**Kick-off memo: crop-spraying quadcopter, 15 litres**

Spraying contractors run crews who treat small fields that a tractor would flatten. They own their machines and pay for every repair, so they want one that their own mechanics can mend with hand tools. We will build them a battery-powered crop-spraying quadcopter, 300 a year.

What it has to do:

- Carry 15 litres (15 kg) of spray and deliver at least 4 l/min through the standard flat-fan tips that the crews stock.
- Fly 9 minutes with a full load on the crews' own packs: 12 cells, 44.4 V, 22 Ah, 20C, 240 x 175 x 120 mm, 6.1 kg.
- Have at least 1.7 times its full take-off weight in thrust, for gusts.
- Weigh no more than 30 kg with battery and without liquid, as two people lift it.
- Work from a clearing 2.3 m square. For the road it must fit within 1.1 m long, 1.0 m wide and 1.0 m high, made ready without tools.
- Let one person take out tank and battery without tools and have fresh ones in within 2 minutes.
- Survive a hard landing with a full tank: three times its weight, on one side of the landing gear.
- Work at up to 45 °C, in drizzle and drifting pesticide, and be rinsed every evening.

Works cost should stay below US$3,200 without the battery. If a choice saves mass that we don't need, take the cheaper one.

We assemble in-house and have a general machine shop. Within a day's drive there are moulders for plastics and rubber, foundries, sheet and tube shops, extruders, printers, composite firms and electronics assemblers. Motors, radios and flight electronics can be bought.

The designer's answer:

## What the load asks of each rotor

I budget 23 kg ready to fly without liquid, but the pieces add up to 26.8 kg, so I size everything for 26.8 + 15 = 41.8 kg.

- Hover: 41.8 x 9.81 / 4 = 103 N a rotor.
- Full thrust: 205 N a rotor at 4,000 rpm. I design the arms for 210 N.
- Hard landing: 3 x 410 N on two legs = 615 N a leg.

## Propellers between battery and pickup bed

The pack is given, so propeller size decides the flight time. At equal thrust, power falls as diameter grows, but the blades also have to fit the folded length.

| Choice | Option | At the brief's limits | Result |
|---|---|---|---|
| Propeller | 762 mm | 5.6 kW x 864/762 = 6.3 kW; 86% of the pack lasts 7.9 min | Too short |
| | **864 mm** | 5.6 kW; 9.0 min; 2.01 m square | Chosen |
| | 1,000 mm, same tip gap | Arm and blade grow 164 mm; about 1.12 m folded | Too long |
| Fold | Arms straight down | 541 mm of arm below a hinge at 498 mm | Hits the ground |
| | Arms flat | Front and rear arms need the same space | Collide |
| | **Front up, rear down** | They cross beside the body | Chosen |
| Decks | Carbon sheet | About two fifths lighter, several times the price | Mass not needed |
| | **6061 sheet, 1.9 mm** | Under 30 kg all the same | Chosen |

The rotors stand 1,625 mm apart diagonally, which is 1,149 mm a side and leaves 285 mm between tips.

## Motors with little to spare in the heat

A 105 rpm/V outrunner gives 0.091 N m/A.

| | Needs | Has |
|---|---|---|
| Hover, full tank | 4.1 N m, 45 A | 4.5 N m, 50 A continuous |
| Full thrust | 8 N m, 88 A | 100 A peak |
| Speed | 4,000 / 105 = 38 V, and a few more for the windings | 44.4 V |

It drives the propeller directly, so there is no gearbox to service. Two 6001 bearings carry the shaft. A wave spring under the lower one lifts with 52 N/mm x 1.3 mm = 67.6 N, the same way as the thrust, so the upper bearing never unloads in flight. The controller sits in a milled housing under the motor, in the propeller's wash, and the motor plugs into it through the lid.

## Holding 4.1 kN at each blade

The blades fold on pivots 66 mm apart, and each pulls 0.118 kg x 0.198 m x (419 rad/s)² = 4.1 kN at 4,000 rpm. An M6 bolt with 6 kN of preload would hold only 2 x 0.15 x 6 = 1.8 kN by friction. So a 12 mm steel bush enters bored seats 2.5 mm deep in hub and top plate, and the bolt only clamps. The hub's seat takes 2.3 kN on 12 x 1.9 mm, or 101 MPa; it is 7075-T6, which yields at about 500. A 7075 eye inside the moulded root brings the pull to the bush. The blades are PBT-GF30, which takes up almost no water.

## A fold that stays tight and lets the hose through

Two half-round tongues overlap, and a sleeve on an M50 x 3 thread wedges them together on a 3° taper. A hook latch would need adjusting as it wears; this sleeve has 3 mm of travel left, which takes up 0.3 mm. At 210 N of thrust the inner tongue bears 96 N m. Even alone, as half a ring of 52.6 / 31 mm, it sees about 30 MPa.

The pin leans 24.5°, which sends the front arms up and the rear ones down. Hinge root and leaf are symmetrical, so one of each serves all four corners. Leads and hose pass through the bore inside two acetal guards. A coil in the arm holds 90 mm of slack, of which the fold takes 75. Folded arms snap into rubber-lined forks.

The arm is a bought aluminium tube, 40 x 37 mm and 229 g, which 96 N m stress to 57 MPa, against 240. The same tube in carbon would weigh 132 g. The 30 kg limit doesn't need the 0.4 kg that this would save in all, and the brief then wants the cheaper one. Carbon takes its place only if the flight test shows that 9 minutes need those 0.4 kg.

## Tank and battery under one latch

Both drop into wells from above. The tank's shoulder stands on the top deck and the battery on the bottom one. A single quarter-turn latch between them presses on both through foam pads. Moulded guides at the wells' ends cover the cut edges there and keep tank and pack off the leads.

At 5 l/min each of the four tips passes 1.25 l/min. A size 04 tip needs 1.9 bar for that. A size 02 would need 4.8 bar even at 4 l/min, beyond a 3.5 bar diaphragm pump. Pump, meter and tees hang under the belly, so a leaking joint drips away from the electronics.

## Legs that meet the deck aslant

Each skid is one bent tube, 28.6 x 1.5 mm. Seen from above, the foot stands about 117 mm away from the leg's head, so a hard landing puts 615 N x 0.117 m = 72 N m there: 88 MPa in the tube, against 240. An M8 bolt runs through both decks and a post into each leg. The same 72 N m would put 287 MPa in a post 14.3 mm across with an 8.5 mm bore, so it measures 20 mm, for 95 MPa. Two crossbars tie the skids together, and the front one carries the radars.

## Pieces for 300 aircraft

| Pieces | Material | Process, and what it asks |
|---|---|---|
| Decks, electronics tray | 6061-T6 | Laser; flat, with clinched nuts |
| Rails, cross members | 6063-T6 box | Saw and drill; sleeves take the bolts' clamping |
| Arm sockets, hinges, leg sockets | 6061-T6 | Turn, then mill |
| Motor clamps | 6063-T6 | Extrude, then mill; constant section |
| Controller housing and lid | 6061-T6 | Mill; round pocket corners |
| Blades, 1,200 of each hand | PBT-GF30 on a 7075 eye | Injection mould; pins hold the eye |
| Forks, nozzle stalks | PA6-GF30 | Injection mould; draft |
| Well guides | ASA | Injection mould; 0.5° draft |
| Tank | HDPE, 2.6 mm | Rotational mould; cheap tool, rounded edges |
| Canopy, tail cover | ASA, 2 mm | Thermoform; 3° draft |
| Skids | 6061-T6 tube | Bend to 63 mm radius before ageing; at T6 it would crack |
| Radar and camera brackets | 5052-H32 | Laser and bend |

Bought: motor parts, controllers, pump, nozzles, flight controller, radars, camera and radios.

## Power, assembly and repair

Hover draws 5,600 / 44.4 = 126 A. An anti-spark module for 250 A, or 500 A for 10 s, feeds two 8 AWG leads a pole, one on each side, to the distribution board in the nose. 10 AWG pairs go on to the arms.

Plumbing goes under the bottom deck first. Rails, sockets and board follow, then the top deck, guides and landing gear. Arms come as finished units on their hinge pins. Electronics, covers, tank, battery and propellers come last. A mechanic changes a blade by undoing the two pivot bolts and lifting the top plate, and a motor by four screws reached through slots in its clamp. Both jobs take only hex keys and fresh thread lock. A bent arm tube is glued to its hinge leaf, so the two are changed as one spare.

## Check against the brief

The rotors' speed cap, the limits of height and speed and the motor stop on tipping over are settings in the controllers. We load and check them on every aircraft; without them it can't be released. The flight boundary differs from field to field, so the crew enters it on site, and the flight controller is set not to start the motors without one.

| Target | Verdict |
|---|---|
| 15 litres | Not shown: about 15.9 by estimate, only 6% over; the inside volume has to be worked out from the model and a first tank filled |
| 4 l/min | To be tested: the pump is rated for 5 l/min, but has to give it against about 2.7 bar; the buyer must also say whether the crews stock size 04 tips |
| 9 min full | To be tested: by calculation 9 minutes leave 13% in the pack, with pump and electronics running; the thinner air at 45 °C takes 5% more power and leaves about 8% |
| Thrust 1.7 times weight | To be tested: by calculation 820 / 410 = 2.0, in bursts of up to 10 s, but air at 45 °C is a tenth thinner, and capped at 4,000 rpm the rotors then reach only 1.8; the pack's sag at 345 A may keep them below that speed and has to be measured |
| 30 kg | Met: 26.8 kg |
| 2.3 m square | Met: 2.01 m |
| Folded 1.1 x 1.0 x 1.0 m, no tools | Met: about 0.96 x 0.86 x 0.89 m |
| Tank and battery in 2 min | To be tested with one person; latch, plugs and coupling open by hand |
| Hard landing | To be tested: by calculation the leg's tube sees 88 MPa and its post 95, against 240, but the joint to the decks still needs a drop test |
| 45 °C, drizzle, pesticide, rinsing | To be tested: motor heat, water in the nose bay, pesticide on plastics and seals |
| US$3,200 | Not costed, so open until every piece is priced; aluminium decks, shared hinges and the rotationally moulded tank serve it |

Trade-offs, and what they leave open:

- Hovering full, the rear motors need 4.1 x (1 + 12/575) = 4.2 of their 4.5 N m, which leaves 7%. Their maker must say whether that rating holds at 45 °C; if not, they must be larger.
- I estimate blade flutter at about 4,900 rpm, and nearer 4,500 when hot, against 4,000 in use. A spin test must confirm it. A full pack could drive them past both, at 50.4 x 105 = 5,290 rpm before losses, so the speed controllers are set to cap them at 4,000.
- The centre of mass lies 30 mm aft when empty and 12 mm aft when full, so the rear motors work harder.
- Each sleeve takes eight turns to free its arm.
- The nose bay has splash strips in front but is open aft, so its boards are varnished. Its plugs aren't; if rinsing wets them, the bay needs a rear wall.
- A quadcopter cannot fly on after losing a motor. So the flight controller is set to stay below 8 m and 6 m/s, to stop the other motors as it tips over, and to keep inside a boundary 20 m from people, its crew included. Half a second until the motors stop and √(2 x 8 / 9.81) = 1.3 s of fall carry it 1.8 x 6 = 11 m; I allow the other 9 m for gusts, the rotors' last push and errors in position. Where people are nearer, a strip at the field's edge goes unsprayed. The buyer has still to answer on that strip, and flight tests must confirm the 9 m.

design.py (build123d, millimetres) builds the pieces and their assembly, and ends with product, the parts list, where each made piece names the folder of its shop programs. Its other words: bodies: what moves as one, the first standing still; joins: how the copies of a body hold; joints: a tree, each at 0 in the pose drawn; stops: copies that meet at the end of a range; followers: pushed along until they touch; springs: their two ends; cables: drawn only; order: each copy with the way it comes from, and how far; show: about six seconds of the product at work; carries: the load of its use; yearly: how many are made in a year; spec: the ratings, loads, sizes and flows of such a product; drives: what moves each axis; tools: tool points with their payload; balances: it walks, flies, swims or balances; tolerances: datums, sizes and fits that matter, by piece. Part 1 of 5:

FILE: design.py
"""Four-rotor crop sprayer with a 15 litre drop-in tank and cross-folding arms. The nose points to -y."""

from functools import cache
from math import acos, asin, atan2, cos, degrees, pi, radians, sin, sqrt, tan

from build123d import *


# ---------------------------------------------------------------- axes
WHEELBASE, PROPELLER = 1625, 864
ROTOR_R, ARM_Z, PIN_R = WHEELBASE / 2, 498, 340
HEADINGS = (-45, 45, 135, 225)  # right front, right rear, left rear, left front
SPINS = (-1, 1, -1, 1)  # 1: anticlockwise from above; two of each hand, or it could not hold its heading
HINGE_LEAN, FOLD = 24.5, 134  # the front arms fold back and up, the rear arms forward and down
ROLLS = (HINGE_LEAN, 180 + HINGE_LEAN, -HINGE_LEAN, 180 - HINGE_LEAN)

# ---------------------------------------------------------------- threads
PITCH = {3: 0.5, 4: 0.7, 5: 0.8, 6: 1, 8: 1.25}
TAP_DRILL = {3: 2.5, 4: 3.3, 5: 4.2, 6: 5, 8: 6.8}
CLEAR = {3: 3.4, 4: 4.5, 5: 5.5, 6: 6.6, 8: 9}
PILOT_35 = 2.9  # for 3.5 mm thread-forming screws

# ---------------------------------------------------------------- frame
BOX_W, BOX_H, BOX_WALL, DECK_T = 25.4, 50.8, 1.5, 1.9  # 1 x 2 inch box between two decks
FLOOR_Z, CEILING_Z = ARM_Z - BOX_H / 2, ARM_Z + BOX_H / 2
BELLY_Z, DECK_Z = FLOOR_Z - DECK_T, CEILING_Z + DECK_T
SIDE_X, RAIL_L, CROSS_L = 182, 256, 220
RAIL_X = SIDE_X - BOX_W / 2
FRAME_SLEEVE_D, FRAME_SLEEVE_WALL, FRAME_SLEEVE_HOLE = 7.938, 1.5, 8.2  # the bolts clamp through these
RAIL_BOLTS, CROSS_BOLTS = (-105, -35, 35, 105), (-85, 0, 85)
CROSS_Y = (-129, 84, 292)  # before the tank, between tank and battery, behind the battery
DECK_WAIST = [(175, -243, 8), (222, -194, 12), (SIDE_X, -140, 10), (SIDE_X, 140, 10), (222, 194, 12), (175, 243, 30)]
DECK_NOSE = [(47, -358, 6), (62, -347, 10), (112, -342, 15), (149, -322, 15), (184, -250, 8)]
TANK_WELL, BATTERY_WELL = (273.5, 173.5, 20), (241.5, 176.5, 8)  # between the guides: width, length, corner
GUIDE_T, GUIDE_RETURN, GUIDE_FLANGE, GUIDE_DRAFT = 2.2, 45, 2.4, 0.5
GUIDE_RAMP, GUIDE_RAMP_Y = (6, 12, 2), (-55, -27, 0, 27, 55)  # they catch a battery that is set down 6 aside: out, up, thick
TANK_BAY, BATTERY_BAY = ((wide + 2 * GUIDE_T + 0.4, long + 2 * GUIDE_T + 0.4, corner + GUIDE_T + 0.2) for wide, long, corner in (TANK_WELL, BATTERY_WELL))
TANK_GUIDE_SCREWS, BATTERY_GUIDE_SCREWS = [(145, -78), (145, 78)], [(132, -40), (132, 40)]
HOOK_Y, HOOK_W, HOOK_T, HOOK_Z, HOOK_ROOM = (-70, 0, 70), 14, 1.2, 502, (7.5, 15.4)  # for two main leads
BAY_WINDOW, BAY_Y = (138, 64, 6), -200  # over the distribution board, its terminals and its rear screws
BATTERY_WINDOWS, BATTERY_WINDOW = (-70, 0, 70), (62, 164, 12)
LEAD_HOLES, TAIL_HOLES = [(-88, -262), (88, -262)], [(96, 324), (-96, 324)]
HOSE_HOLES = [(side * x, y) for side in (1, -1) for x, y in ((141, -136), (121, -131))]  # front arm, rear arm
GROMMET_HOLE, HOSE_GROMMET_HOLE = 20, 14

# ---------------------------------------------------------------- fold joint; x runs along the arm from the pin, the arm folds toward +y
SOCKET_R, SOCKET_L, SOCKET_D, SOCKET_BORE, SOCKET_FLATS = 326, 104, 58, 40, 44
BOSS_D, BOSS_L, SPIGOT_D, SPIGOT_L = 50, 27, 42, 31
SOCKET_TAPS = [(x, y) for x in (-92, -64) for y in (-8, 8)]
ANTENNA_X, ROOT_SCREWS = -46, (-21, -8)
COLLAR_D, COLLAR_X, WAY_D = 58, SOCKET_R - PIN_R, 31
PIN_D, PIN_Y, BUSH_D, BUSH_FLANGE = 8, 33, 10, (14, 1)
LUG_HALF, LUG_R, LUG_LEAN, EAR_IN, EAR_OUT, EAR_R = 8, 8.5, 48, 9.1, 16, 8
EAR_FOOT, SLOT_Y, EAR_FILLET, COLLAR_FILLET, LUG_FILLET, LUG_BLEND = 24.5, 23, 6, 6.5, 3, 4.1
TAPER_FROM, TAPER_TO, TAPER_D, TAPER = 14, 38, 52.6, 3  # the sleeve wedges both tongues together
SHELL_D, SHELL_X, SPLIT_X = 50, 1, 38.5
LOCK_D, LOCK_PITCH, LOCK_FROM, LOCK_TO, RELIEF_D = 50, 3, 44, 70, 46  # M50 x 3
BARREL_D, BARREL_END, SEAL_X, SEAL_D, SEAL_W, SEAL_CORD = 45, 90, 85, 42.8, 2, 1.5  # O-ring 42 x 1.5 with silicone grease, squeezed 13%: it drags 0.5 N m
TUBE_D, TUBE_BORE, TUBE_X = 40, 37, 47
CROSS_PIN_X, CROSS_PIN_D, CROSS_PIN_L, CROSS_PIN_SINK = 77, 4, 5, 0.3  # one from each side, clear of the sleeve and the leads
GUARD_L, GUARD_BORE, GUARD_FLANGE, GUARD_SEAT, GUARD_DRAFT = 45.4, 25.5, (39.6, 1), 3, 0.8  # the leads slide on these through the fold; draft: on the diameter
SLEEVE_D, SLEEVE_FROM, SLEEVE_SHOULDER, SLEEVE_TO, SLEEVE_NOSE = 58, 18, 73, 96, 47
SLEEVE_THREAD, SLEEVE_BORE, SLEEVE_LIP = (42, 64), 45.4, (93, 41)  # mouth, shoulder and lip stand 3 clear, which takes up 0.3 on the taper
UNLOCK_TURNS, SLEEVE_TURNS = 8, 14
CLIP_Y, CLIP_T, CLIP_RIM, CLIP_SEAT, CLIP_MOUTH = 104, 4, 14, 43.6, 17
LINER_D, LINER_SEAT, LINER_LIP, LINER_THROAT, LINER_TIP, LINER_T = 59, 44.4, 2.6, 13.5, 19, 6
CLIP_FOOT, CLIP_BOLTS = (4, 26, 48), [(19, -13), (19, 13)]
CLIP_OUTLINE = [(0.5, -24), (0.5, 18), (72, 163, 18), (114, 164, 4), (117, 94, 4), (99, 83, 30), (45, 19), (12, -24, 6)]
CLIP_POCKET = [(4, -21.5), (4, 19.4), (73.6, 160.5, 15.5), (125, 161.7), (125, 101.8), (97.4, 85, 32.5), (43, 20.5), (10.8, -21.5, 3.5)]
CLIP_RIBS = [((3, 19), (44, 20)), ((20, 52), (44, 20)), ((20, 52), (82, 66)), ((46, 104), (82, 66))]

# ---------------------------------------------------------------- motor mount; the origin is on the arm's axis under the rotor
CLAMP_HALF, CLAMP_GAP, CLAMP_R, WING_Y, WING_Z = 46, 0.5, 23, 30, 8.5
SADDLE_Y, SADDLE_Z, KEEL_Y, KEEL_Z, KEEL_END = 22, 21.5, 13, -32, 30
CLAMP_SCREWS = [(x, y) for x in (-34, 34) for y in (-25.5, 25.5)]
MOTOR_SCREWS = [(x, y) for x in (-23, 23) for y in (-23, 23)]
SLOT_W, SLOT_IN, SIGHT_X, SIGHT_D = 9, 14.5, 11, 3
KEY_X, KEY_Z, KEY_HOLE = -11, 4.5, 3.1  # the tips of two M3 screws enter the tube and set the rotor upright
SADDLE_SCREWS = [(x, y) for x in (-37, 35) for y in (-17, 17)]
LID_SCREWS, CAP_SCREWS, CAP_TAP = [(-75, -23), (-75, 23)], [(-25.5, 4.5), (25.5, 4.5)], 6.5
LEAD_X, LEAD_D, PHASE_X, PHASE_D, STALK_X, HOSE_D = 24, 16, -29.5, 16, -15, 12
PHASE_PLUG_D, PHASE_PIN, PHASE_PIN_R = 14, (4, 10), 3.6  # the motor plugs into its controller as it is set on the lid
HOUSING_X, HOUSING_Y, HOUSING_H, HOUSING_WALL, HOUSING_FLOOR, HOUSING_R = (-82, 44), 29, 22, 1.6, 3, 4
POST_Y, POST_HALF, POCKET_R = 18.5, 4.5, 4.2  # the screw posts in the pocket
LID_T, LID_TAP, HOOD_X, HOOD_H, HOOD_POCKET = 3, 9.5, -58, 11, (-70, 18, 34, 11)
LID_Z = SADDLE_Z + HOUSING_H
MOTOR_Z = LID_Z + LID_T
CAP_R, CAP_TAB, CAP_H, CAP_WALL, CAP_DRAFT, LAMP_D = 22, (12, -40), 20, 2, 3, 16
STALK_L, STALK_SCREWS, STALK_SEAT_Z = 102, (-13, 13), -26
STALK_FLARE = [(0, 22, 13.5), (-3, 22, 13.5), (-13, 15.5, 12), (-22, 11.5, 11.5)]  # height, half length, half width
STALK_RIBS, STALK_LUGS = (-87, -97), [(-38, -6, 8), (-70, -12, 5.5)]
NOZZLE_THREAD = (14, 1.5, 12)  # M14 x 1.5; the fan is aimed, then held by thread sealant

# ---------------------------------------------------------------- motor and propeller; the origin is on the lid
BEARING_BORE, BEARING_D, BEARING_W, BEARING_Z = 12, 28, 8, (5, 24)  # 6001-2RS with C3 clearance
BEARING_SEAT, BEARING_SLIDE, JOURNAL_D = 27.99, 28.01, 12.01  # held to JS6, JS6 and h6: the upper bearing is fast (M6 with retaining compound, k6), the lower one slides (H6)
PRELOAD_SPRING = (22.5, 27.8, 2)  # bore, outside, fitted height; it lifts the lower outer ring with 67 N, the way the thrust acts; its waves are left out
BASE_D, BASE_FOOT, BASE_T, BASE_TOP, BASE_LIP = 88, 74, 7, 34, 23
BASE_VENTS, BASE_VENT_D, BASE_VENT_R = 8, 11, 36
STATOR_D, STATOR_BORE, STATOR_Z, STATOR_H, SLOTS, POLES = 96, 36, 12, 20, 36, 40
BELL_D, RING_BORE, RING_Z, RING_TOP, BELL_TOP, BELL_T = 104, 101, 9, 36, 44, 3
BELL_SPIGOT, BELL_ROOM, BELL_BOSS, BELL_BOSS_Z, BELL_NOSE = 33, 98, 42, 35, 16
VENTS, VENT_Z, VENT_H, VENT_CUTTER, VENT_R = 14, 37.5, 3, 20, 56
BELL_WINDOWS, BELL_WINDOW_D, BELL_WINDOW_R = 8, 19, 35
SHAFT_END, SHAFT_HEAD, SHIM = 5.2, (18, 3), (5.3, 15, 1.2)
HUB_T, HUB_R, HUB_END, PIVOT_X, HUB_SINK = 8, 22, 11, 33, 4.2
HUB_SCREWS = [(x, y) for x in (-8, 8) for y in (-13.5, 13.5)]
WASHER_T, WASHER_D, ROOT_T, ROOT_D, PIVOT_D, PIVOT_BORE = 1, 22, 7, 36, 12, 6.2
FORK_PLAY, BRAKE_RING, BRAKE_SEAT = 0.2, (14, 2), (18.5, 1.4)  # an O-ring presses the upper washer on the blade's root with about 110 N
FORK_GAP, FORK_Z = ROOT_T + 2 * WASHER_T + FORK_PLAY, BELL_TOP + HUB_T
PIVOT_SEAT, PIVOT_PLAY, PIVOT_LEAD = 2.5, 0.03, 0.3  # the bush sits in bored seats of hub and top plate and bears the blade's pull in double shear; the bolt only clamps
HUB_BOSS = (12, 3.5)  # under each seat, in a window of the bell: it lengthens the bolt's thread
BRAKE_TOP = FORK_GAP + BRAKE_SEAT[1]
PIVOT_L, PIVOT_BUSH_D = BRAKE_TOP + 2 * PIVOT_SEAT, PIVOT_D - PIVOT_PLAY
PLATE_T, PILLAR_X, PLATE_SINK, PLATE_BOSS = 10, 13, 1.5, (10, 2)
EYE_D, EYE_T, EYE_TONGUE, EYE_KEYS, EYE_KEY_D = 30, 2.28, (37, 14), (20, 30), 5  # moulded into the root; a blade pulls 4.1 kN at 4000 rpm
EYE_PINS, EYE_PIN_D, EYE_PIN_R = 3, 2.5, 12.5  # the mould's pins hold the eye at half height
BLADE_L, BLADE_EDGE = PROPELLER / 2 - PIVOT_X, 0.8
BLADE = [  # from the pivot, chord, pitch angle, thickness, height of the middle line; about 15 inch pitch: 100 N and 4 N m at 2800 rpm, 205 N and 8 N m at 4000
    (8, 24, 0, 6.6, 3.5), (22, 29, 0, 6.2, 3.5), (40, 37, 3, 5.6, 3), (65, 54, 17, 5.5, 4), (100, 66, 20, 5.5, 5), (160, 67, 16.5, 5.4, 6.5),
    (240, 60, 13, 4.9, 8), (320, 48, 10, 3.6, 9.5), (375, 35, 8, 2.5, 10.5), (BLADE_L, 20, 7, 1.5, 11)]  # thick enough not to flutter below 4900 rpm
BLADE_SWING = (-105, 123.5)  # until the root meets the hub's pillar
BLADE_AXIS = 0.38  # share of the chord ahead of the pivot's line
AEROFOIL = [(0, 0), (0.04, 0.48), (0.13, 0.84), (0.3, 1), (0.5, 0.88), (0.75, 0.52), (1, 0)]  # share of chord, share of thickness

# ---------------------------------------------------------------- landing gear
LEG_D, LEG_WALL, LEG_LEAN, LEG_SPLAY = 28.575, 1.5, 13, 19.7
LEG_BEND = 63
TRACK, SKID_Z, SKID_HALF, SKID_RISE = 518, 24, 374, (195, 118, 101)  # rise: from y, to y, by
FOOT_D, FOOT_L, FOOT_Y = 48, 48, 265
LEG_HEAD, LEG_HEAD_D, LEG_PLUG, LEG_PIN_Z, LEG_PIN_D, LEG_BOLT_OUT = 12, 30, 38, -29, 5, 4
LEG_HOLLOW = (19, 22)  # across, deep
POST_D, POST_BORE = 20, 8.5  # a hard landing bends it with 72 N m: 95 MPa
TIE, LEG_TIES, BAR_TIES = (4.8, 1.2), (330, 420), (-105,)  # cable ties for the radars' leads: section, and where
BAR_D, BAR_WALL, BAR_Z = 17.462, 1.5, 287
END_D, END_L, END_FLOOR, END_BOLT, END_TIP = 22, 48, -27, -35, -7
LEG_SPACER = (4.2, 7, 27)  # bore, outside, length; it keeps the crossbar's screw from crushing the leg
RADAR_TILT, RADAR_PLATE, BAR_IN_RADAR = 20, (108, 74, 8), (26, -34)
RADAR_CLAMP_X, RADAR_CLAMP_W, RADAR_CLAMP_SCREWS = 44, 12, (10, 30)
RADAR_SCREWS, RADAR_LEAD, RADAR_LEAD_D = [(x, y) for x in (-25, 25) for y in (-8, 22)], (0, 5), 3.5
SHELF_W, SHELF_L, SHELF_WINDOW, SHELF_MID, SHELF_SCREWS = 76, 76, 40, 46, (-27, 27)
SHEET_T, SHEET_R = 1.9, 2

# ---------------------------------------------------------------- tank; its origin is on the floor under its middle
TANK_Y, TANK_WALL, TANK_R, TANK_BLEND, PAD = -22, 2.6, 12, 3, (12, 140, 5)
SHOULDER_Z, TANK_TOP, SUMP_Z, PAD_X = DECK_Z + PAD[2], 599, 244, 150
TANK_HALF, TANK_DEEP, SHOULDER_HALF, SHOULDER_DEEP, SHOULDER_BLEND = 136, 86, 181, 91, 2.5
NECK_AT, NECK_TILT, NECK_D, NECK_H, NECK_PITCH, MOUTH_D = (141, 0, 622), 29, 116, 38, 6, 100
THREAD_H, THREAD_CREST, THREAD_ANGLE, THREAD_PLAY, THREAD_Z, THREAD_TURNS = 1.8, 1.2, 60, 0.4, 16, 2  # the neck's thread
NECK_COLLAR = (126, 3)  # across, thick; the tether's ring lies on it
HANDLE, HANDLE_SECTION = [(-154, 578), (-100, 646), (12, 646), (84, 592)], (34, 27, 10)
OUTLET_AT, FLOAT_AT, FLOAT_Z = (0, -20), (82, 0), 250
PORT_D, PORT_BORE, PORT_SPIGOT, PORT_FLANGE, PORT_L = 25, 19, 20.2, 2, 5.5  # each fitting squeezes its grommet by a fifth
FILLER_WALL, FILLER_FROM, GASKET = 3, 3.5, (118, 107, 4, 1.5)  # gasket of closed-cell foam, captive behind the thread; 3 N m shuts it: outside, bore, thickness, squeeze
FILLER_CEILING = NECK_H + GASKET[2] - GASKET[3]
FILLER_TOP = FILLER_CEILING + FILLER_WALL
FILLER_D, FILLER_BORE, FILLER_GROOVE = 127, NECK_D + 2 * THREAD_PLAY, NECK_D + 2 * (THREAD_H + THREAD_PLAY)
FILLER_RELIEF = (FILLER_GROOVE + 0.4, NECK_H - 7, NECK_H + 1)  # across, from, to
RIM_NOTCHES, RIM_NOTCH = 4, (10, 8)
GRIP, VENT_D, STUD_X, STUD_D, STUD_HEAD = (20, 108, 13), 6, -44, 5, (8, 1.2)
TETHER_T, TETHER_W, TETHER_RING, TETHER_X = 3, 28, 128, -66
STUD_L = TETHER_T + STUD_HEAD[1] * (STUD_HEAD[0] / STUD_D)**2  # before its head is heat-staked
TETHER_R = (FILLER_TOP - TETHER_T) / 2

# ---------------------------------------------------------------- covers, electrics and plumbing
COVER_T, COVER_R, COVER_DRAFT, SEAL_T = 2, 7, 3, 3
CANOPY_POST, TAIL_POST, TRAY_POST = 65, 40, 12
CANOPY_Z, CANOPY_ROOF, CANOPY_STEP, CANOPY_BROW = FLOOR_Z + 0.5, DECK_Z + CANOPY_POST + COVER_T, -247, 490
CANOPY_SEAT = DECK_Z + SEAL_T - 1.1  # where its sides and back press the seal
CANOPY_PLAN = [(0, -351), (112, -342), (149, -322), (184, -250), (178, -212), (110, -116), (0, -116)]
CANOPY_SCREWS = [(x, y) for x in (-82, 82) for y in (-215, -150)]
CANOPY_RIB = (4, 76, 104)  # beside the ridge: height, and how far out at its foot and its head
CANOPY_SLOPE, NOSE = (112, 147), (83, 74, 28, 15)  # the brow falls to the corners between these; nose module: wide, high, deep, corner
NOSE_Y, NOSE_Z, NOSE_SCREWS = -368, 488, [(-25, -351), (25, -351)]
TAIL_HALF, TAIL_Y, TAIL_ROOF = 148, (281, 346), DECK_Z + TAIL_POST + COVER_T
TAIL_SCREWS, PLUG_AT, PLUG = [(-126, 314), (126, 314)], (0, 311), (48, 26)
SPARK, SPARK_Y, SPARK_FOOT, SOCKET_RISE, PLUG_DEPTH = (110, 42, 26), 318, 62, 14, 12  # the socket's floor lies above the roof, and drains on to it
SPARK_SCREWS, STATUS_AT, STATUS_HOLE = [(-SPARK_FOOT, SPARK_Y), (SPARK_FOOT, SPARK_Y)], (122, 536), 5
BATTERY, BATTERY_Y, BATTERY_PAD, BATTERY_PAD_X = (240, 175, 120), 187.5, (12, 160, 5), 108
BATTERY_Z = FLOOR_Z + BATTERY_PAD[2]
LATCH_T, LATCH_W, LATCH_HALF, LATCH_SWING = 8, 26, 60, 90
LATCH_PAD, LATCH_PAD_Y, LATCH_SQUEEZE = (20, 26, 4), 44, 1  # closed-cell foam: 30 N on tank and battery
LATCH_H = TANK_TOP + LATCH_PAD[2] - LATCH_SQUEEZE - DECK_Z
LATCH_POST_D, LATCH_WAIST, LATCH_PIN_D, LATCH_WASHER = 25, (13.5, 10, 54), 10, (6.4, 18, 1.6)  # waist: across, from, to
LATCH_TOP = LATCH_H + LATCH_T + 0.1
DETENT_R, DETENT_BALL, DETENT_DIMPLE, DETENT_SPRING = 9, 5, 3.8, (4.8, 0.8, 12, 21, 16)  # spring: outside, wire, coils, free, fitted; 23 N
DOWEL, STOP_RISE, FOOT_DOWEL_DROP = (4, 10), 3, 1.7  # one dowel stops the latch at both ends, one keys the post to the deck
BOARD_T, POWER_BOARD_T, STANDOFF = 1.6, 2.4, 8
POWER_BOARD, POWER_SCREWS = (140, 84), [(x, y) for x in (-64, 0, 64) for y in (-36, 36)]
TERMINAL_X, TERMINAL_Y, TERMINAL_H, TERMINAL_PINS = 9, (20, -4), 15, (6, 2.54, 1.5)  # plus and minus on each side; pins: a row, pitch, hole
HUB_BOARD, HUB_SCREWS_PCB = (92, 62), [(x, y) for x in (-42, 42) for y in (-27, 27)]
POWER_Y, CAN_Y, CONTROL_Y, MAST_Y, RECEIVER_AT = -210, -277, -188, -232, (-56, -196)
POWER_UNIT, POWER_UNIT_AT, POWER_UNIT_HOLE = (24, 40, 14), (56, -204), (56, -171)
TRAY_Z, TRAY_SCREWS = DECK_Z + TRAY_POST, [(x, y) for x in (-68, 68) for y in (-236, -160)]
TRAY = [(74, -153, 6), (74, -243, 6), (50, -252, 10), (50, -312, 6)]
CAMERA, CAMERA_AT, CAMERA_BOLTS = (124, 40, 46), (0, -340, 440), [(-30, -322), (30, -322)]
CHEEK_W, CHEEK_DROP, CHEEK_Y, CHEEK_R = 34, 42, -330, 6
PUMP_AT, PUMP_FEET, PUMP_MOUNT = (40, -208, 428), [(x, y) for x in (-25, 38) for y in (-33, 33)], 15
METER_AT, METER_SCREWS = (-76, -208, 446), [(0, -22), (0, 22)]
TEE_X, TEE_Y, TEE_Z, TEE_LUG = (-20, -64, 64), -150, 446, (10, 11, 5)  # under the belly; lug: along, aside, below


# ================================================================ features
def outline(points, plane=Plane.XY):
    """A closed outline through (x, y) or (x, y, corner radius)."""
    corners, edges, ends = [Vector(*p[:2]) for p in points], [], []
    for k, point in enumerate(points):
        at, radius = corners[k], point[2] if len(point) > 2 else 0
        back, on = (corners[k - 1] - at).normalized(), (corners[(k + 1) % len(points)] - at).normalized()
        half = radians(back.get_angle(on)) / 2
        run = radius / tan(half) if radius else 0
        ends.append((at + back * run, at + (back + on).normalized() * (radius / sin(half) - radius) if radius else None, at + on * run))
    for k, (first, middle, last) in enumerate(ends):
        if middle:
            edges.append(Edge.make_three_point_arc(first, middle, last))
        if (ends[(k + 1) % len(ends)][0] - last).length > 1e-6:
            edges.append(Edge.make_line(last, ends[(k + 1) % len(ends)][0]))
    face = Face(Wire(edges))
    return plane * (face if face.normal_at().Z > 0 else -face)


def mirrored(half):
    """A whole outline from its half at +x."""
    return [*half, *((-p[0], *p[1:]) for p in reversed(half) if p[0])]


def turn_z(profile):
    """Revolves (diameter, z) about Z."""
    revolve(outline([(d / 2, z) for d, z in profile], Plane.XZ), Axis.Z)


def turn_x(profile):
    """Revolves (diameter, x) about X."""
    revolve(outline([(x, d / 2) for d, x in profile]), Axis.X)


def facing(point, way, x_dir=None):
    """A place whose z points that way."""
    return (Plane(point, x_dir, way) if x_dir else Plane(point, z_dir=way)).location


@cache
def hole(*steps, point=False):
    """A hole down from z = 0 in steps of (diameter, depth), with or without the drill's point."""
    profile, top = [(0, 0)], 0
    for d, depth in steps:
        profile, top = profile + [(d, -top), (d, -depth)], depth
    with BuildPart() as tool:
        turn_z(profile + [(0, -top - point * 0.3 * steps[-1][0])])
    return tool.part


def tapped(size, depth):
    """A blind thread, drilled three pitches deeper."""
    return hole((size, depth), (TAP_DRILL[size], depth + 3 * PITCH[size]), point=True)


def cut(tool, plane=Plane.XY, places=((0, 0),)):
    add([Location(plane) * Pos(*place) * tool for place in places], mode=Mode.SUBTRACT)


def block(size, at, corner=0, edge=0, mode=Mode.ADD, plane=Plane.XY):
    """A pad that stands on the middle of its foot, with round upright corners and a rounded top edge."""
    with BuildPart(mode=Mode.PRIVATE) as pad:
        extrude(outline(mirrored([(size[0] / 2, -size[1] / 2, corner), (size[0] / 2, size[1] / 2, corner)])), size[2])
        if edge:
            fillet(pad.edges().group_by(Axis.Z)[-1], edge)
    add(Location(plane) * Pos(*at) * pad.part, mode=mode)


def rod(d, start, end, mode=Mode.ADD):
    way = Vector(end) - Vector(start)
    add(Solid.make_cylinder(d / 2, way.length, Plane(start, z_dir=way)), mode=mode)


def faceted(facets, radius, inset=0):
    """A convex body within facets (point, outward normal), its edges rounded; inset gives the inside of its wall."""
    with BuildPart(mode=Mode.PRIVATE) as body:
        Box(3000, 3000, 3000)
        for point, normal in facets:
            split(bisect_by=Plane(Vector(point) - Vector(normal).normalized() * radius, z_dir=normal), keep=Keep.BOTTOM)
        offset(amount=radius - inset, kind=Kind.ARC)
    return body.part


def blend(builder, radius):
    """Rounds the edges along which the last feature met the body."""
    if radius:
        fillet(builder.edges(Select.NEW), radius)


def both_sides(facets):
    return [*facets, *(((-p[0], *p[1:]), (-n[0], *n[1:])) for p, n in facets if n[0])]


def walls(plan, z, draft):
    """The facets that stand on an anticlockwise run of plan points."""
    runs = [(a, (Vector(b) - Vector(a)).normalized()) for a, b in zip(plan, plan[1:])]
    return [((*a, z), (way.Y, -way.X, tan(radians(draft)))) for a, way in runs]


def spot(place, point=(0, 0, 0)):
    return (place * Pos(*point)).position


def way(place, direction):
    return spot(place, direction) - place.position


# ================================================================ places
UP, DOWN, FRONT, BACK, LEFT, RIGHT = (0, 0, 1), (0, 0, -1), (0, -1, 0), (0, 1, 0), (-1, 0, 0), (1, 0, 0)
FLIP = Rot(180, 0, 0)
ARMS = [Rot(0, 0, heading) * Pos(0, 0, ARM_Z) for heading in HEADINGS]
SOCKETS = [arm * Pos(SOCKET_R, 0, 0) for arm in ARMS]
HINGES = [arm * Pos(PIN_R, 0, 0) * Rot(roll, 0, 0) for arm, roll in zip(ARMS, ROLLS)]
PINS = [hinge * Pos(0, PIN_Y, 0) * Rot(180 * (90 < roll < 270), 0, 0) for hinge, roll in zip(HINGES, ROLLS)]
MOUNTS = [arm * Pos(ROTOR_R, 0, 0) for arm in ARMS]
STALKS = [mount * Pos(STALK_X, 0, KEEL_Z) for mount in MOUNTS]
END_CAPS = [mount * facing((CLAMP_HALF, 0, 0), RIGHT, BACK) for mount in MOUNTS]
MOTORS = [mount * Pos(0, 0, MOTOR_Z) for mount in MOUNTS]
ROTORS = [motor * Rot(0, 0, 90) for motor in MOTORS]
PIVOTS = [rotor * Rot(0, 0, turn) * Pos(PIVOT_X, 0, FORK_Z) for rotor in ROTORS for turn in (0, 180)]
TUBE_L = ROTOR_R + CLAMP_HALF - PIN_R - TUBE_X

FOLDED = HINGES[0] * Pos(0, PIN_Y, 0) * Rot(0, 0, FOLD) * Pos(0, -PIN_Y, 0)
CLIP_CENTRE = spot(FOLDED, ((CLIP_Y - FOLDED.position.Y) / way(FOLDED, RIGHT).Y, 0, 0)) - Vector(SIDE_X, CLIP_Y, ARM_Z)
CLIPS = [Pos(side * SIDE_X, rise * CLIP_Y - CLIP_T / 2, ARM_Z) * Rot(0, 90 - 90 * rise, 0) for side, rise in ((1, 1), (-1, -1), (-1, 1), (1, -1))]
CLIP_MOUTH_AT = Location(Plane.XZ) * Pos(CLIP_CENTRE.X, CLIP_CENTRE.Z) * Rot(0, 0, CLIP_MOUTH) * Pos(0.9, 0)
RAILS = [Pos(side * RAIL_X, 0, ARM_Z) * Rot(0, 90 - 90 * side, 0) for side in (1, -1)]
CROSSES = [Pos(0, y, ARM_Z) for y in CROSS_Y]
FRAME_BOLTS = [(side * RAIL_X, y) for side in (1, -1) for y in RAIL_BOLTS] + [(x, y) for y in CROSS_Y for x in CROSS_BOLTS if (x, y) != (0, CROSS_Y[1])]
LATCH_AT = (0, CROSS_Y[1])

SKIDS = [Rot(0, 0, turn) * Pos(TRACK / 2, 0, SKID_Z) * facing((0, 0, 0), (cos(radians(LEG_LEAN)), 0, sin(radians(LEG_LEAN))), BACK) for turn in (0, 180)]
LEG_RISE = (BELLY_Z - SKID_Z) / cos(radians(LEG_LEAN))
LEG_L = LEG_RISE / cos(radians(LEG_SPLAY)) - LEG_HEAD
LEG_TILT = degrees(acos(cos(radians(LEG_LEAN)) * cos(radians(LEG_SPLAY))))
BAR_RUN = (BAR_Z - SKID_Z) / cos(radians(LEG_LEAN)) / cos(radians(LEG_SPLAY))
BAR_SKEW = degrees(asin(sin(radians(LEG_LEAN)) * cos(radians(LEG_SPLAY))))


def on_leg(end, run):
    """A point of the skid loop, so far up its front or rear leg."""
    return Vector(end * (SKID_HALF - run * sin(radians(LEG_SPLAY))), run * cos(radians(LEG_SPLAY)))


def square_to(axis, toward):
    return (Vector(toward) - axis * axis.dot(Vector(toward))).normalized()


LEGS = [(skid, end, way(skid, on_leg(end, 1) - on_leg(end, 0))) for skid in SKIDS for end in (-1, 1)]
LEG_SOCKETS = [facing(spot(skid, on_leg(end, LEG_L)), axis, square_to(axis, UP)) for skid, end, axis in LEGS]
LEG_SEAT = Pos(0, 0, LEG_HEAD) * Rot(0, LEG_TILT, 0)
LEG_BOLTS = [tuple(spot(socket * LEG_SEAT, (LEG_BOLT_OUT, 0, 0)))[:2] for socket in LEG_SOCKETS]
BAR_ENDS = [facing(spot(skid, on_leg(end, BAR_RUN)), square_to(Vector(RIGHT), axis), (1 if axis.X < 0 else -1, 0, 0)) for skid, end, axis in LEGS]
END_SEAT = Rot(0, -BAR_SKEW, 0)
BAR_HALF = BAR_ENDS[0].position.X + END_FLOOR
BARS = [Location(Plane((0, end.position.Y, BAR_Z), end.x_axis.direction, end.z_axis.direction)) for end in BAR_ENDS[:2]]
RADAR = Pos(BARS[0].position) * Rot(90 - RADAR_TILT, 0, 0) * Pos(0, -BAR_IN_RADAR[0], -BAR_IN_RADAR[1])
SHELF = Pos(0, -RADAR_PLATE[1] / 2, -SHEET_R) * Rot(90 + RADAR_TILT, 0, 0) * Pos(0, 0, SHEET_R) * FLIP  # z up from the shelf, y to the rear
RADAR_CLAMPS = [RADAR * facing((side * RADAR_CLAMP_X - RADAR_CLAMP_W / 2, 0, 0), RIGHT, BACK) for side in (-1, 1)]

TANK = Pos(0, TANK_Y, 0)
NECK = Pos(NECK_AT) * Rot(0, NECK_TILT, 0)
TANK_GUIDES, BATTERY_GUIDES = ([Pos(0, y, 0) * Rot(0, 0, turn) for turn in (0, 180)] for y in (TANK_Y, BATTERY_Y))
GUIDE_SCREWS = [tuple(spot(guide, screw))[:2] for guides, screws in ((TANK_GUIDES, TANK_GUIDE_SCREWS), (BATTERY_GUIDES, BATTERY_GUIDE_SCREWS)) for guide in guides for screw in screws]
TEE_SCREWS = [(x - side * TEE_LUG[0], TEE_Y - TEE_LUG[1]) for x, side in zip(TEE_X, (-1, -1, 1))]
PUMP = Pos(PUMP_AT)
PUMP_BOLTS = [(PUMP_AT[0] + x, PUMP_AT[1] + y) for x, y in PUMP_FEET]
METER_BOLTS = [(METER_AT[0] + x, METER_AT[1] + y) for x, y in METER_SCREWS]
POWER = Pos(0, POWER_Y, BELLY_Z + STANDOFF)
CAN = Pos(0, CAN_Y, TRAY_Z + STANDOFF)
TRAY_TOP = TRAY_Z + SHEET_T


# ================================================================ frame
def deck_holes():
    """What both decks share: (places, diameter)."""
    sockets = [tuple(spot(socket, place))[:2] for socket in SOCKETS for place in SOCKET_TAPS]
    return [(sockets, CLEAR[5]), (FRAME_BOLTS + [LATCH_AT], CLEAR[4]), (LEG_BOLTS, CLEAR[8])]


DECK_NUTS = CANOPY_SCREWS + TRAY_SCREWS + TAIL_SCREWS + SPARK_SCREWS + GUIDE_SCREWS  # self-clinching, from below
BELLY_NUTS = METER_BOLTS + TEE_SCREWS  # from above
POST_KEY = (LATCH_AT[0] + DETENT_R, LATCH_AT[1])
STANDOFF_HOLES = [(x, POWER_Y + y) for x, y in POWER_SCREWS]
STANDOFF_D = 4.2  # the hole for an M3 self-clinching nut or standoff


def make_top_deck():
    antennas = [tuple(spot(socket, (ANTENNA_X, 0)))[:2] for socket in (SOCKETS[0], SOCKETS[3])]
    with BuildPart() as deck:
        with BuildSketch():
            add(outline(mirrored([*DECK_WAIST, (TAIL_HALF + 2, 280, 30), (TAIL_HALF + 2, TAIL_Y[1] + 2, 10)])))
            for y, size in ((TANK_Y, TANK_BAY), (BATTERY_Y, BATTERY_BAY), (BAY_Y, BAY_WINDOW)):
                with Locations((0, y)):
                    RectangleRounded(*size, mode=Mode.SUBTRACT)
            for places, d in [*deck_holes(), (antennas, CLEAR[8]), (TAIL_HOLES, GROMMET_HOLE), (DECK_NUTS + [POST_KEY], STANDOFF_D)]:
                with Locations(*places):
                    Circle(d / 2, mode=Mode.SUBTRACT)
        extrude(amount=DECK_T)
    return deck.part


def make_bottom_deck():
    with BuildPart() as deck:
        with BuildSketch():
            add(outline(mirrored([*DECK_NOSE, (186, -232, 8), *DECK_WAIST[1:], (116, CROSS_Y[2] + 14, 10)])))
            with Locations((0, TANK_Y)):
                RectangleRounded(*TANK_BAY, mode=Mode.SUBTRACT)
            with Locations(*[(x, BATTERY_Y) for x in BATTERY_WINDOWS]):
                RectangleRounded(*BATTERY_WINDOW, mode=Mode.SUBTRACT)
            for places, d in [*deck_holes(), (PUMP_BOLTS + CAMERA_BOLTS, CLEAR[4]), (NOSE_SCREWS, CLEAR[3]),
                              (LEAD_HOLES, GROMMET_HOLE), (HOSE_HOLES, HOSE_GROMMET_HOLE), (STANDOFF_HOLES + BELLY_NUTS, STANDOFF_D)]:
                with Locations(*places):
                    Circle(d / 2, mode=Mode.SUBTRACT)
        extrude(amount=DECK_T)
    return deck.part


def box_section(plane, length):
    with BuildSketch(plane) as section:
        Rectangle(BOX_W, BOX_H)
        Rectangle(BOX_W - 2 * BOX_WALL, BOX_H - 2 * BOX_WALL, mode=Mode.SUBTRACT)
    extrude(section.sketch, length / 2, both=True)


RAIL_CLIP_HOLES = [(end * CLIP_Y - CLIP_T / 2 + y, z) for end in (-1, 1) for y, z in CLIP_BOLTS]
NUT_ACCESS = 11  # for the socket that holds the clip's nuts


def make_side_rail():
    with BuildPart() as rail:
        box_section(Plane.XZ, RAIL_L)
        cut(hole((FRAME_SLEEVE_HOLE, BOX_WALL), (CLEAR[4], BOX_H)), Plane.XY.offset(BOX_H / 2), [(0, y) for y in RAIL_BOLTS])
        cut(hole((CLEAR[4], BOX_WALL)), Plane.YZ.offset(BOX_W / 2), RAIL_CLIP_HOLES)
        cut(hole((NUT_ACCESS, BOX_WALL)), Plane.YZ.offset(BOX_WALL - BOX_W / 2), RAIL_CLIP_HOLES)
    return rail.part


def make_cross_member():
    with BuildPart() as member:
        box_section(Plane.YZ, CROSS_L)
        cut(hole((FRAME_SLEEVE_HOLE, BOX_WALL), (CLEAR[4], BOX_H)), Plane.XY.offset(BOX_H / 2), [(x, 0) for x in CROSS_BOLTS])
    return member.part


def guide_wall(well, foot, flange, screws):
    """One end of a well's lining: it covers the decks' edges and walls off the leads. Its flange lies on the top deck."""
    wide, long, corner = well
    top, lead_in, lean = DECK_Z + GUIDE_FLANGE, 1.4, (DECK_Z - foot) * tan(radians(GUIDE_DRAFT))

    def section(out, z):
        return outline(mirrored([(wide / 2 + out, end * (long / 2 + out), corner + out) for end in (-1, 1)]), Plane.XY.offset(z))

    with BuildPart() as wall:
        loft([section(GUIDE_T - lean, foot), section(GUIDE_T, DECK_Z)])
        extrude(section(GUIDE_T, DECK_Z), GUIDE_FLANGE)
        extrude(outline(flange, Plane.XY.offset(DECK_Z)), GUIDE_FLANGE)
        loft([section(lean, foot), section(0, DECK_Z)], mode=Mode.SUBTRACT)
        extrude(section(0, DECK_Z), GUIDE_FLANGE, mode=Mode.SUBTRACT)
        split(bisect_by=Plane((wide / 2 - GUIDE_RETURN, 0, DECK_Z), z_dir=(1, 0, tan(radians(GUIDE_DRAFT)))))
        split(bisect_by=Plane.YZ.offset(wide / 2 - GUIDE_RETURN))
        loft([section(0, top - lead_in), section(lead_in, top)], mode=Mode.SUBTRACT)
        cut(hole((CLEAR[3], GUIDE_FLANGE)), Plane.XY.offset(top), screws)
    return wall.part


TANK_FLANGE_X, BATTERY_FLANGE_X = PAD_X - PAD[0] / 2 - 1, BATTERY_GUIDE_SCREWS[0][0] + 5


def make_tank_guide():
    (x, y), inside = TANK_GUIDE_SCREWS[1], TANK_WELL[0] / 2 - 12
    half = [(TANK_FLANGE_X, y - 6), (x + 6, y - 6, 3), (x + 6, y + 6, 3), (inside, y + 6)]
    with BuildPart() as guide:
        add(guide_wall(TANK_WELL, BELLY_Z - 1, [*half, *((p[0], -p[1], *p[2:]) for p in reversed(half))], TANK_GUIDE_SCREWS))
    return guide.part


def make_battery_guide():
    (out, up, thick), inside, top, half = GUIDE_RAMP, BATTERY_WELL[0] / 2, DECK_Z + GUIDE_FLANGE, GUIDE_RAMP_Y[-1] + 5
    flange = [(inside, -half), (BATTERY_FLANGE_X, -half, 4), (BATTERY_FLANGE_X, half, 4), (inside, half)]
    ramp = [(top - 1.4, inside, BATTERY_FLANGE_X - 2, thick / 2), (top + up, inside + out, inside + out + 3, thick / 2 - 0.2)]
    with BuildPart() as guide:
        add(guide_wall(BATTERY_WELL, FLOOR_Z + 0.3, flange, BATTERY_GUIDE_SCREWS))
        for y in GUIDE_RAMP_Y:
            loft([outline([(x0, y - side), (x1, y - side), (x1, y + side), (x0, y + side)], Plane.XY.offset(z)) for z, x0, x1, side in ramp])
    return guide.part


FRAME_SLEEVE_L = BOX_H - BOX_WALL


def make_frame_sleeve():
    return make_ring(FRAME_SLEEVE_D - 2 * FRAME_SLEEVE_WALL, FRAME_SLEEVE_D, FRAME_SLEEVE_L)


def socket_screw_seats(lean):
    return [Rot(lean + turn, 0, 0) * facing((x, BOSS_D / 2, 0), BACK) for turn in (0, 180) for x in ROOT_SCREWS]


SOCKET_FLAT_X = -SPIGOT_L - 5  # inboard of this the sides are milled flat
SOCKET_LIP = 37  # it keeps the lead guard in the hinge's root
SOCKET_OUTSIDE = [(BOSS_D - 1, 0), (BOSS_D, -0.5), (BOSS_D, -BOSS_L), (SOCKET_D, -BOSS_L - 4), (SOCKET_D, 0.5 - SOCKET_L), (SOCKET_D - 1, -SOCKET_L)]
SOCKET_INSIDE = [(SPIGOT_D + 1, 0), (SPIGOT_D, -0.5), (SPIGOT_D, -SPIGOT_L - 1.3), (SOCKET_LIP, -SPIGOT_L - 1.3), (SOCKET_LIP, -SPIGOT_L - 4),
                 (SOCKET_BORE, -SPIGOT_L - 5.5), (SOCKET_BORE, 0.5 - SOCKET_L), (SOCKET_BORE + 1, -SOCKET_L)]


def make_right_socket(lean=HINGE_LEAN):
    with BuildPart() as socket:
        turn_x(SOCKET_OUTSIDE + SOCKET_INSIDE[::-1])
        Box(3 * SOCKET_L, 2 * SOCKET_D, BOX_H, mode=Mode.INTERSECT)
        for side in (-1, 1):
            block((SOCKET_L, SOCKET_D, SOCKET_D), (SOCKET_FLAT_X - SOCKET_L / 2, side * (SOCKET_FLATS + SOCKET_D) / 2, -SOCKET_D / 2), mode=Mode.SUBTRACT)
        cut(hole((5, BOX_H)), Plane.XY.offset(BOX_H / 2), SOCKET_TAPS)
        cut(hole((8, 12)), Plane.XY.offset(BOX_H / 2), [(ANTENNA_X, 0)])
        for seat in socket_screw_seats(lean):
            cut(hole((CLEAR[4], 8)), seat)
    return socket.part


def make_left_socket():
    return make_right_socket(-HINGE_LEAN)


def make_leg_post():
    with BuildPart() as post:
        turn_z([(POST_BORE, 0), (POST_D, 0), (POST_D, BOX_H), (POST_BORE, BOX_H)])
    return post.part


def clip_mouth(seat=CLIP_SEAT, barb=0, throat=8, flare=6):
    """The seat and its way in from +x."""
    half = seat / 2 - barb
    with BuildSketch() as mouth:
        Circle(seat / 2)
        add(outline([(0, -half), (throat, -half), (throat + 32, -half - flare), (throat + 32, half + flare), (throat, half), (0, half)]))
    return mouth.sketch


def make_clip_liner():
    """The tube passes aslant and squeezes each lip by 2.2: they hold the folded arm with 45 N or more, and it weighs 25 here."""
    with BuildPart() as liner:
        with BuildSketch():
            Circle(LINER_D / 2)
            split(bisect_by=Plane.YZ.offset(LINER_TIP), keep=Keep.BOTTOM)
            add(clip_mouth(LINER_SEAT, LINER_LIP, LINER_THROAT, 18), mode=Mode.SUBTRACT)
        extrude(amount=LINER_T)
    return liner.part

def make_right_clip():
    back = Plane.XZ.offset(-CLIP_RIM)
    with BuildPart() as clip:
        extrude(outline(CLIP_OUTLINE, back), CLIP_RIM, taper=1)
        extrude(outline(CLIP_POCKET, back), CLIP_RIM - CLIP_T, taper=1, mode=Mode.SUBTRACT)
        for a, b in CLIP_RIBS:
            across = (Vector(b) - Vector(a)).normalized().cross(Vector(UP)) * 1.2
            corners = [Vector(a) - across, Vector(b) - across, Vector(b) + across, Vector(a) + across]
            extrude(outline([(p.X, p.Y) for p in corners], Plane.XZ.offset(-CLIP_T)), -7, taper=1)
        t, length, height = CLIP_FOOT
        loft([outline([(0, inset - height / 2), (t - inset, inset - height / 2), (t - inset, height / 2 - inset), (0, height / 2 - inset)], Plane.XZ.offset(-y)) for y, inset in ((0, 0), (length, 0.4))])
        extrude(CLIP_MOUTH_AT * clip_mouth(), -CLIP_RIM, mode=Mode.SUBTRACT)
        cut(hole((CLEAR[4], 6)), Plane.YZ.offset(5), CLIP_BOLTS)
    return clip.part


def make_left_clip():
    with BuildPart() as clip:
        add(make_right_clip())
        mirror(about=Plane.YZ, mode=Mode.REPLACE)
    return clip.part


# ================================================================ fold joint
def taper_d(x):
    return TAPER_D - 2 * (x - TAPER_FROM) * tan(radians(TAPER))


def keyhole(d, half, tip, radius, plane):
    """A round with a lug toward +x of the sketch, blended in."""
    with BuildSketch(plane) as sketch:
        Circle(d / 2)
        Rectangle(tip, 2 * half, align=(Align.MIN, Align.CENTER))
        fillet(sketch.vertices().filter_by(lambda v: abs(abs(v.Y) - half) < 1e-6 and v.X < tip - 1), radius)
    return sketch.sketch


BLANK_D = 88.6  # the disc from which lugs and ears are milled
ROOT_END = COLLAR_X - SPIGOT_L
ROOT_SPIGOT = [(SPIGOT_D - 2, ROOT_END), (SPIGOT_D - 0.04, ROOT_END + 1), (SPIGOT_D - 0.04, COLLAR_X), (BLANK_D, COLLAR_X)]
ROOT_TONGUE = [(taper_d(TAPER_TO) - 1, TAPER_TO), (taper_d(TAPER_TO - 0.5), TAPER_TO - 0.5), (TAPER_D, TAPER_FROM), (BLANK_D, TAPER_FROM)]
ROOT_TAPS = [x + COLLAR_X for x in ROOT_SCREWS]


def ear_outline():
    """The ears from above: round about the pin, blended into the collar's face."""
    blend_y = PIN_Y - sqrt((EAR_R + EAR_FILLET) ** 2 - EAR_FILLET**2)
    touch = Vector(0, PIN_Y) + Vector(EAR_FILLET, blend_y - PIN_Y) * (EAR_R / (EAR_R + EAR_FILLET))
    with BuildSketch() as ear:
        with BuildLine():
            Polyline((0, PIN_Y + EAR_R), (COLLAR_X, PIN_Y + EAR_R), (COLLAR_X, 0), (0, 0), (0, blend_y))
            RadiusArc((0, blend_y), touch, EAR_FILLET)
            ThreePointArc(touch, (EAR_R, PIN_Y), (0, PIN_Y + EAR_R))
        make_face()
    return ear.sketch


def make_hinge_root():
    far, collar = BLANK_D, keyhole(COLLAR_D, EAR_OUT, PIN_Y + EAR_R, COLLAR_FILLET, Plane.YZ)
    with BuildPart() as root:
        turn_x(ROOT_SPIGOT + ROOT_TONGUE[::-1] + [(WAY_D, TAPER_TO), (WAY_D, ROOT_END + 1), (WAY_D + 2, ROOT_END)])
        extrude(collar, far, both=True, mode=Mode.INTERSECT)
        block((far, far, far), (far / 2, far / 2, -far / 2), mode=Mode.SUBTRACT)
        with BuildPart():
            extrude(ear_outline(), far, both=True)
            extrude(collar, far, both=True, mode=Mode.INTERSECT)
            split(bisect_by=Plane.XZ.offset(-EAR_FOOT), keep=Keep.BOTTOM)
        block((far, far, 2 * EAR_IN), (0, SLOT_Y + far / 2, -EAR_IN), mode=Mode.SUBTRACT)
        cut(hole((PIN_D, far)), Plane.XY.offset(far / 2), [(0, PIN_Y)])
        cut(hole((4, SPIGOT_D)), Plane.XZ.offset(SPIGOT_D / 2), [(x, 0) for x in ROOT_TAPS])
    return root.part


LEAF_DISC_X, GUARD_X = 15, TUBE_X - GUARD_FLANGE[1]
LEAF_OUTSIDE = [(BARREL_D - 1, BARREL_END), (BARREL_D, BARREL_END - 0.5), (BARREL_D, LOCK_TO), (LOCK_D - 4, LOCK_TO), (LOCK_D, LOCK_TO - 2), (LOCK_D, SPLIT_X),
                (taper_d(SPLIT_X), SPLIT_X), (taper_d(LEAF_DISC_X), LEAF_DISC_X)]
LEAF_INSIDE = [(TUBE_D + 1.1, BARREL_END), (TUBE_D + 0.1, BARREL_END - 0.5), (TUBE_D + 0.1, GUARD_X), (WAY_D + 0.6, GUARD_X), (WAY_D, GUARD_X - 0.3)]
LEAF_GROOVES = [(RELIEF_D, SPLIT_X, LOCK_FROM), (SEAL_D, SEAL_X - SEAL_W / 2, SEAL_X + SEAL_W / 2)]


def lug_shoulder():
    return Vector(0, PIN_Y) + Vector(sin(radians(LUG_LEAN)), cos(radians(LUG_LEAN))) * LUG_R


def lug_outline():
    """The leaf's lug from above."""
    with BuildSketch() as lug:
        with Locations((0, PIN_Y)):
            Circle(LUG_R)
        lean, shoulder = radians(LUG_LEAN), lug_shoulder()
        Polygon((SHELL_X, 0), (LEAF_DISC_X + 1, 0), (LEAF_DISC_X + 1, shoulder.Y - (LEAF_DISC_X + 1 - shoulder.X) * tan(lean)), shoulder, (SHELL_X, PIN_Y), align=None)
        fillet(lug.vertices().filter_by(lambda v: abs(v.X - SHELL_X) < 1e-6 and 1 < v.Y < PIN_Y), LUG_BLEND)
    return lug.sketch


def make_hinge_leaf():
    far = 2 * BARREL_END
    with BuildPart() as leaf:
        turn_x(LEAF_OUTSIDE + [(WAY_D, LEAF_DISC_X)] + LEAF_INSIDE[::-1])
        for d, x0, x1 in LEAF_GROOVES:
            revolve(outline([(x0, d / 2), (x1, d / 2), (x1, LOCK_D), (x0, LOCK_D)]), Axis.X, mode=Mode.SUBTRACT)
        with BuildPart():
            extrude(keyhole(SHELL_D, LUG_HALF, PIN_Y + LUG_R, LUG_FILLET, Plane.YZ.offset(-LUG_R)), LEAF_DISC_X + LUG_R)
            extrude(lug_outline(), far, both=True, mode=Mode.INTERSECT)
            rod(WAY_D, (-far, 0, 0), (far, 0, 0), Mode.SUBTRACT)
        block((far, far, far), (SPLIT_X - far / 2, -far / 2, -far / 2), mode=Mode.SUBTRACT)
        cut(hole((BUSH_D, 2 * LUG_HALF)), Plane.XY.offset(LUG_HALF), [(0, PIN_Y)])
        for lean in (-HINGE_LEAN, HINGE_LEAN):
            cut(hole((CROSS_PIN_D, LOCK_D)), Rot(lean, 0, 0) * Pos(CROSS_PIN_X, 0, LOCK_D / 2))
    return leaf.part


GUARD_TIP, GUARD_LIP = 28.4, 1.2  # clear of the root's screws
GUARD_CORE = [(GUARD_BORE + GUARD_DRAFT + 2, -GUARD_FLANGE[1]), (GUARD_BORE + GUARD_DRAFT, 0), (GUARD_BORE, GUARD_L - GUARD_LIP)]


def make_lead_guard():
    """Two of them meet lip to lip in the open hinge, so that the tongues can't pinch a lead."""
    outside = [(GUARD_TIP, GUARD_L), (GUARD_TIP + GUARD_DRAFT, GUARD_SEAT + 1), (WAY_D + 0.04, GUARD_SEAT), (WAY_D + 0.1, 0), (GUARD_FLANGE[0], 0), (GUARD_FLANGE[0], -GUARD_FLANGE[1])]
    with BuildPart() as guard:
        revolve(outline([*((d / 2, z) for d, z in outside + GUARD_CORE), (GUARD_BORE / 2, GUARD_L, GUARD_LIP)], Plane.XZ), Axis.Z)
    return guard.part


SLEEVE_OUTSIDE = [(SLEEVE_NOSE, SLEEVE_TO), (SLEEVE_D, SLEEVE_SHOULDER), (SLEEVE_D, SLEEVE_FROM + 1), (SLEEVE_D - 2, SLEEVE_FROM)]
SLEEVE_RELIEF = LOCK_D + 0.6
SLEEVE_INSIDE = [(taper_d(SLEEVE_FROM) + 1, SLEEVE_FROM), (taper_d(SLEEVE_FROM + 0.5), SLEEVE_FROM + 0.5), (taper_d(TAPER_TO), TAPER_TO), (taper_d(TAPER_TO), SLEEVE_THREAD[0]),
                 (LOCK_D, SLEEVE_THREAD[0]), (LOCK_D, SLEEVE_THREAD[1]), (SLEEVE_RELIEF, SLEEVE_THREAD[1]), (SLEEVE_RELIEF, SLEEVE_SHOULDER), (SLEEVE_BORE + 1.2, SLEEVE_SHOULDER),
                 (SLEEVE_BORE, SLEEVE_SHOULDER + 2), (SLEEVE_BORE, SLEEVE_LIP[0]), SLEEVE_LIP[::-1], (SLEEVE_LIP[1], SLEEVE_TO)]


def make_lock_sleeve():
    with BuildPart() as sleeve:
        turn_x(SLEEVE_OUTSIDE + SLEEVE_INSIDE)
    return sleeve.part


PIN_HEAD, PIN_GRIP, PIN_TAIL = (12, 3.5), 2 * EAR_OUT + 0.2, 9
PIN_PROFILE = [(4.6, -PIN_GRIP - PIN_TAIL), (6, 0.7 - PIN_GRIP - PIN_TAIL), (6, -PIN_GRIP), (PIN_D - 0.65, -PIN_GRIP), (PIN_D - 0.05, 0.3 - PIN_GRIP), (PIN_D - 0.05, 0),
               (PIN_HEAD[0], 0), (PIN_HEAD[0], PIN_HEAD[1] - 0.5), (PIN_HEAD[0] - 1, PIN_HEAD[1])]
PIN_RELIEF, PIN_FLATS, PIN_FLAT_Z = (4.6, 1.5), 10, 0.8


def make_hinge_pin():
    with BuildPart() as pin:
        turn_z([(0, -PIN_GRIP - PIN_TAIL), *PIN_PROFILE, (0, PIN_HEAD[1])])
        revolve(outline([(PIN_RELIEF[0] / 2, -PIN_GRIP), (4, -PIN_GRIP), (4, -PIN_GRIP - PIN_RELIEF[1]), (PIN_RELIEF[0] / 2, -PIN_GRIP - PIN_RELIEF[1])], Plane.XZ), Axis.Z, mode=Mode.SUBTRACT)
        for side in (-1, 1):
            block((20, 6, 5), (0, side * (PIN_FLATS / 2 + 3), PIN_FLAT_Z), mode=Mode.SUBTRACT)
    return pin.part


BUSH_L = LUG_HALF - 0.5
BUSH_PROFILE = [(BUSH_D - 0.6, -BUSH_L), (BUSH_D + 0.04, 0.6 - BUSH_L), (BUSH_D + 0.04, 0), (BUSH_FLANGE[0], 0), BUSH_FLANGE]


def make_hinge_bush():
    with BuildPart() as bush:
        turn_z([(PIN_D, -BUSH_L), *BUSH_PROFILE, (PIN_D + 0.6, BUSH_FLANGE[1]), (PIN_D, BUSH_FLANGE[1] - 0.3)])
    return bush.part


def make_arm_tube():
    rotor_x = TUBE_L - CLAMP_HALF
    with BuildPart() as tube:
        turn_x([(TUBE_BORE, 0), (TUBE_D, 0), (TUBE_D, TUBE_L), (TUBE_BORE, TUBE_L)])
        cut(hole((CROSS_PIN_D, TUBE_D)), Plane.XY.offset(TUBE_D / 2), [(CROSS_PIN_X - TUBE_X, 0)])
        cut(hole((KEY_HOLE, TUBE_D)), Plane.XZ.offset(TUBE_D / 2), [(rotor_x + KEY_X, KEY_Z)])
        cut(hole((LEAD_D, TUBE_D / 2)), Plane.XY.offset(TUBE_D / 2), [(rotor_x + LEAD_X, 0)])
        cut(hole((LEAD_D, TUBE_D / 2)), Plane.XY, [(rotor_x + STALK_X, 0)])
    return tube.part


# ================================================================ motor mount
def upper_section():
    with BuildSketch() as section:
        add(outline(mirrored([(WING_Y, CLAMP_GAP, 0.5), (WING_Y, WING_Z, 1.5), (SADDLE_Y, WING_Z, 0.5), (SADDLE_Y, SADDLE_Z, 1)])))
        Circle(TUBE_D / 2, mode=Mode.SUBTRACT)
    return section.sketch


def lower_section():
    with BuildSketch() as section:
        Circle(CLAMP_R)
        add(outline(mirrored([(KEEL_Y, KEEL_Z, 1.5), (KEEL_Y, 0)])))
        split(bisect_by=Plane.XZ.offset(CLAMP_GAP))
        add(outline(mirrored([(WING_Y, -WING_Z, 0.5), (WING_Y, -CLAMP_GAP, 0.5)])))
        Circle(TUBE_D / 2, mode=Mode.SUBTRACT)
    return section.sketch


def side_slots():
    """They let the key reach the motor's screws."""
    with BuildSketch() as slots:
        with Locations(*[(x, (SLOT_IN + 15) * (1 if y > 0 else -1)) for x, y in MOTOR_SCREWS]):
            SlotOverall(30, SLOT_W, rotation=90)
    return slots.sketch


def make_upper_clamp():
    with BuildPart() as clamp:
        extrude(Plane.YZ * upper_section(), CLAMP_HALF, both=True)
        extrude(side_slots(), SADDLE_Z, mode=Mode.SUBTRACT)
        cut(hole((4, SADDLE_Z)), Plane.XY.offset(SADDLE_Z), SADDLE_SCREWS)
        cut(hole((4, WING_Z)), Plane.XY.offset(WING_Z), CLAMP_SCREWS)
        cut(hole((LEAD_D, SADDLE_Z)), Plane.XY.offset(SADDLE_Z), [(LEAD_X, 0)])
        cut(tapped(3, CAP_TAP), Plane.YZ.offset(CLAMP_HALF), CAP_SCREWS)
        cut(hole((SIGHT_D, 2 * WING_Y)), Plane.XZ.offset(WING_Y), [(SIGHT_X, KEY_Z)])
        cut(hole((3, 2 * WING_Y)), Plane.XZ.offset(WING_Y), [(KEY_X, KEY_Z)])
    return clamp.part


STALK_SINK_D, STALK_CLEAR = 7.5, 3.9
KEEL_POCKET, KEEL_POCKET_X, KEEL_FLOOR = (23, 2 * KEEL_Y - 4, 4.2), 16, KEEL_Z + 2  # length, width, corner


def keel_pocket():
    long, wide, corner = KEEL_POCKET
    return Pos(KEEL_POCKET_X, 0) * outline(mirrored([(long / 2, -wide / 2, corner), (long / 2, wide / 2, corner)]))
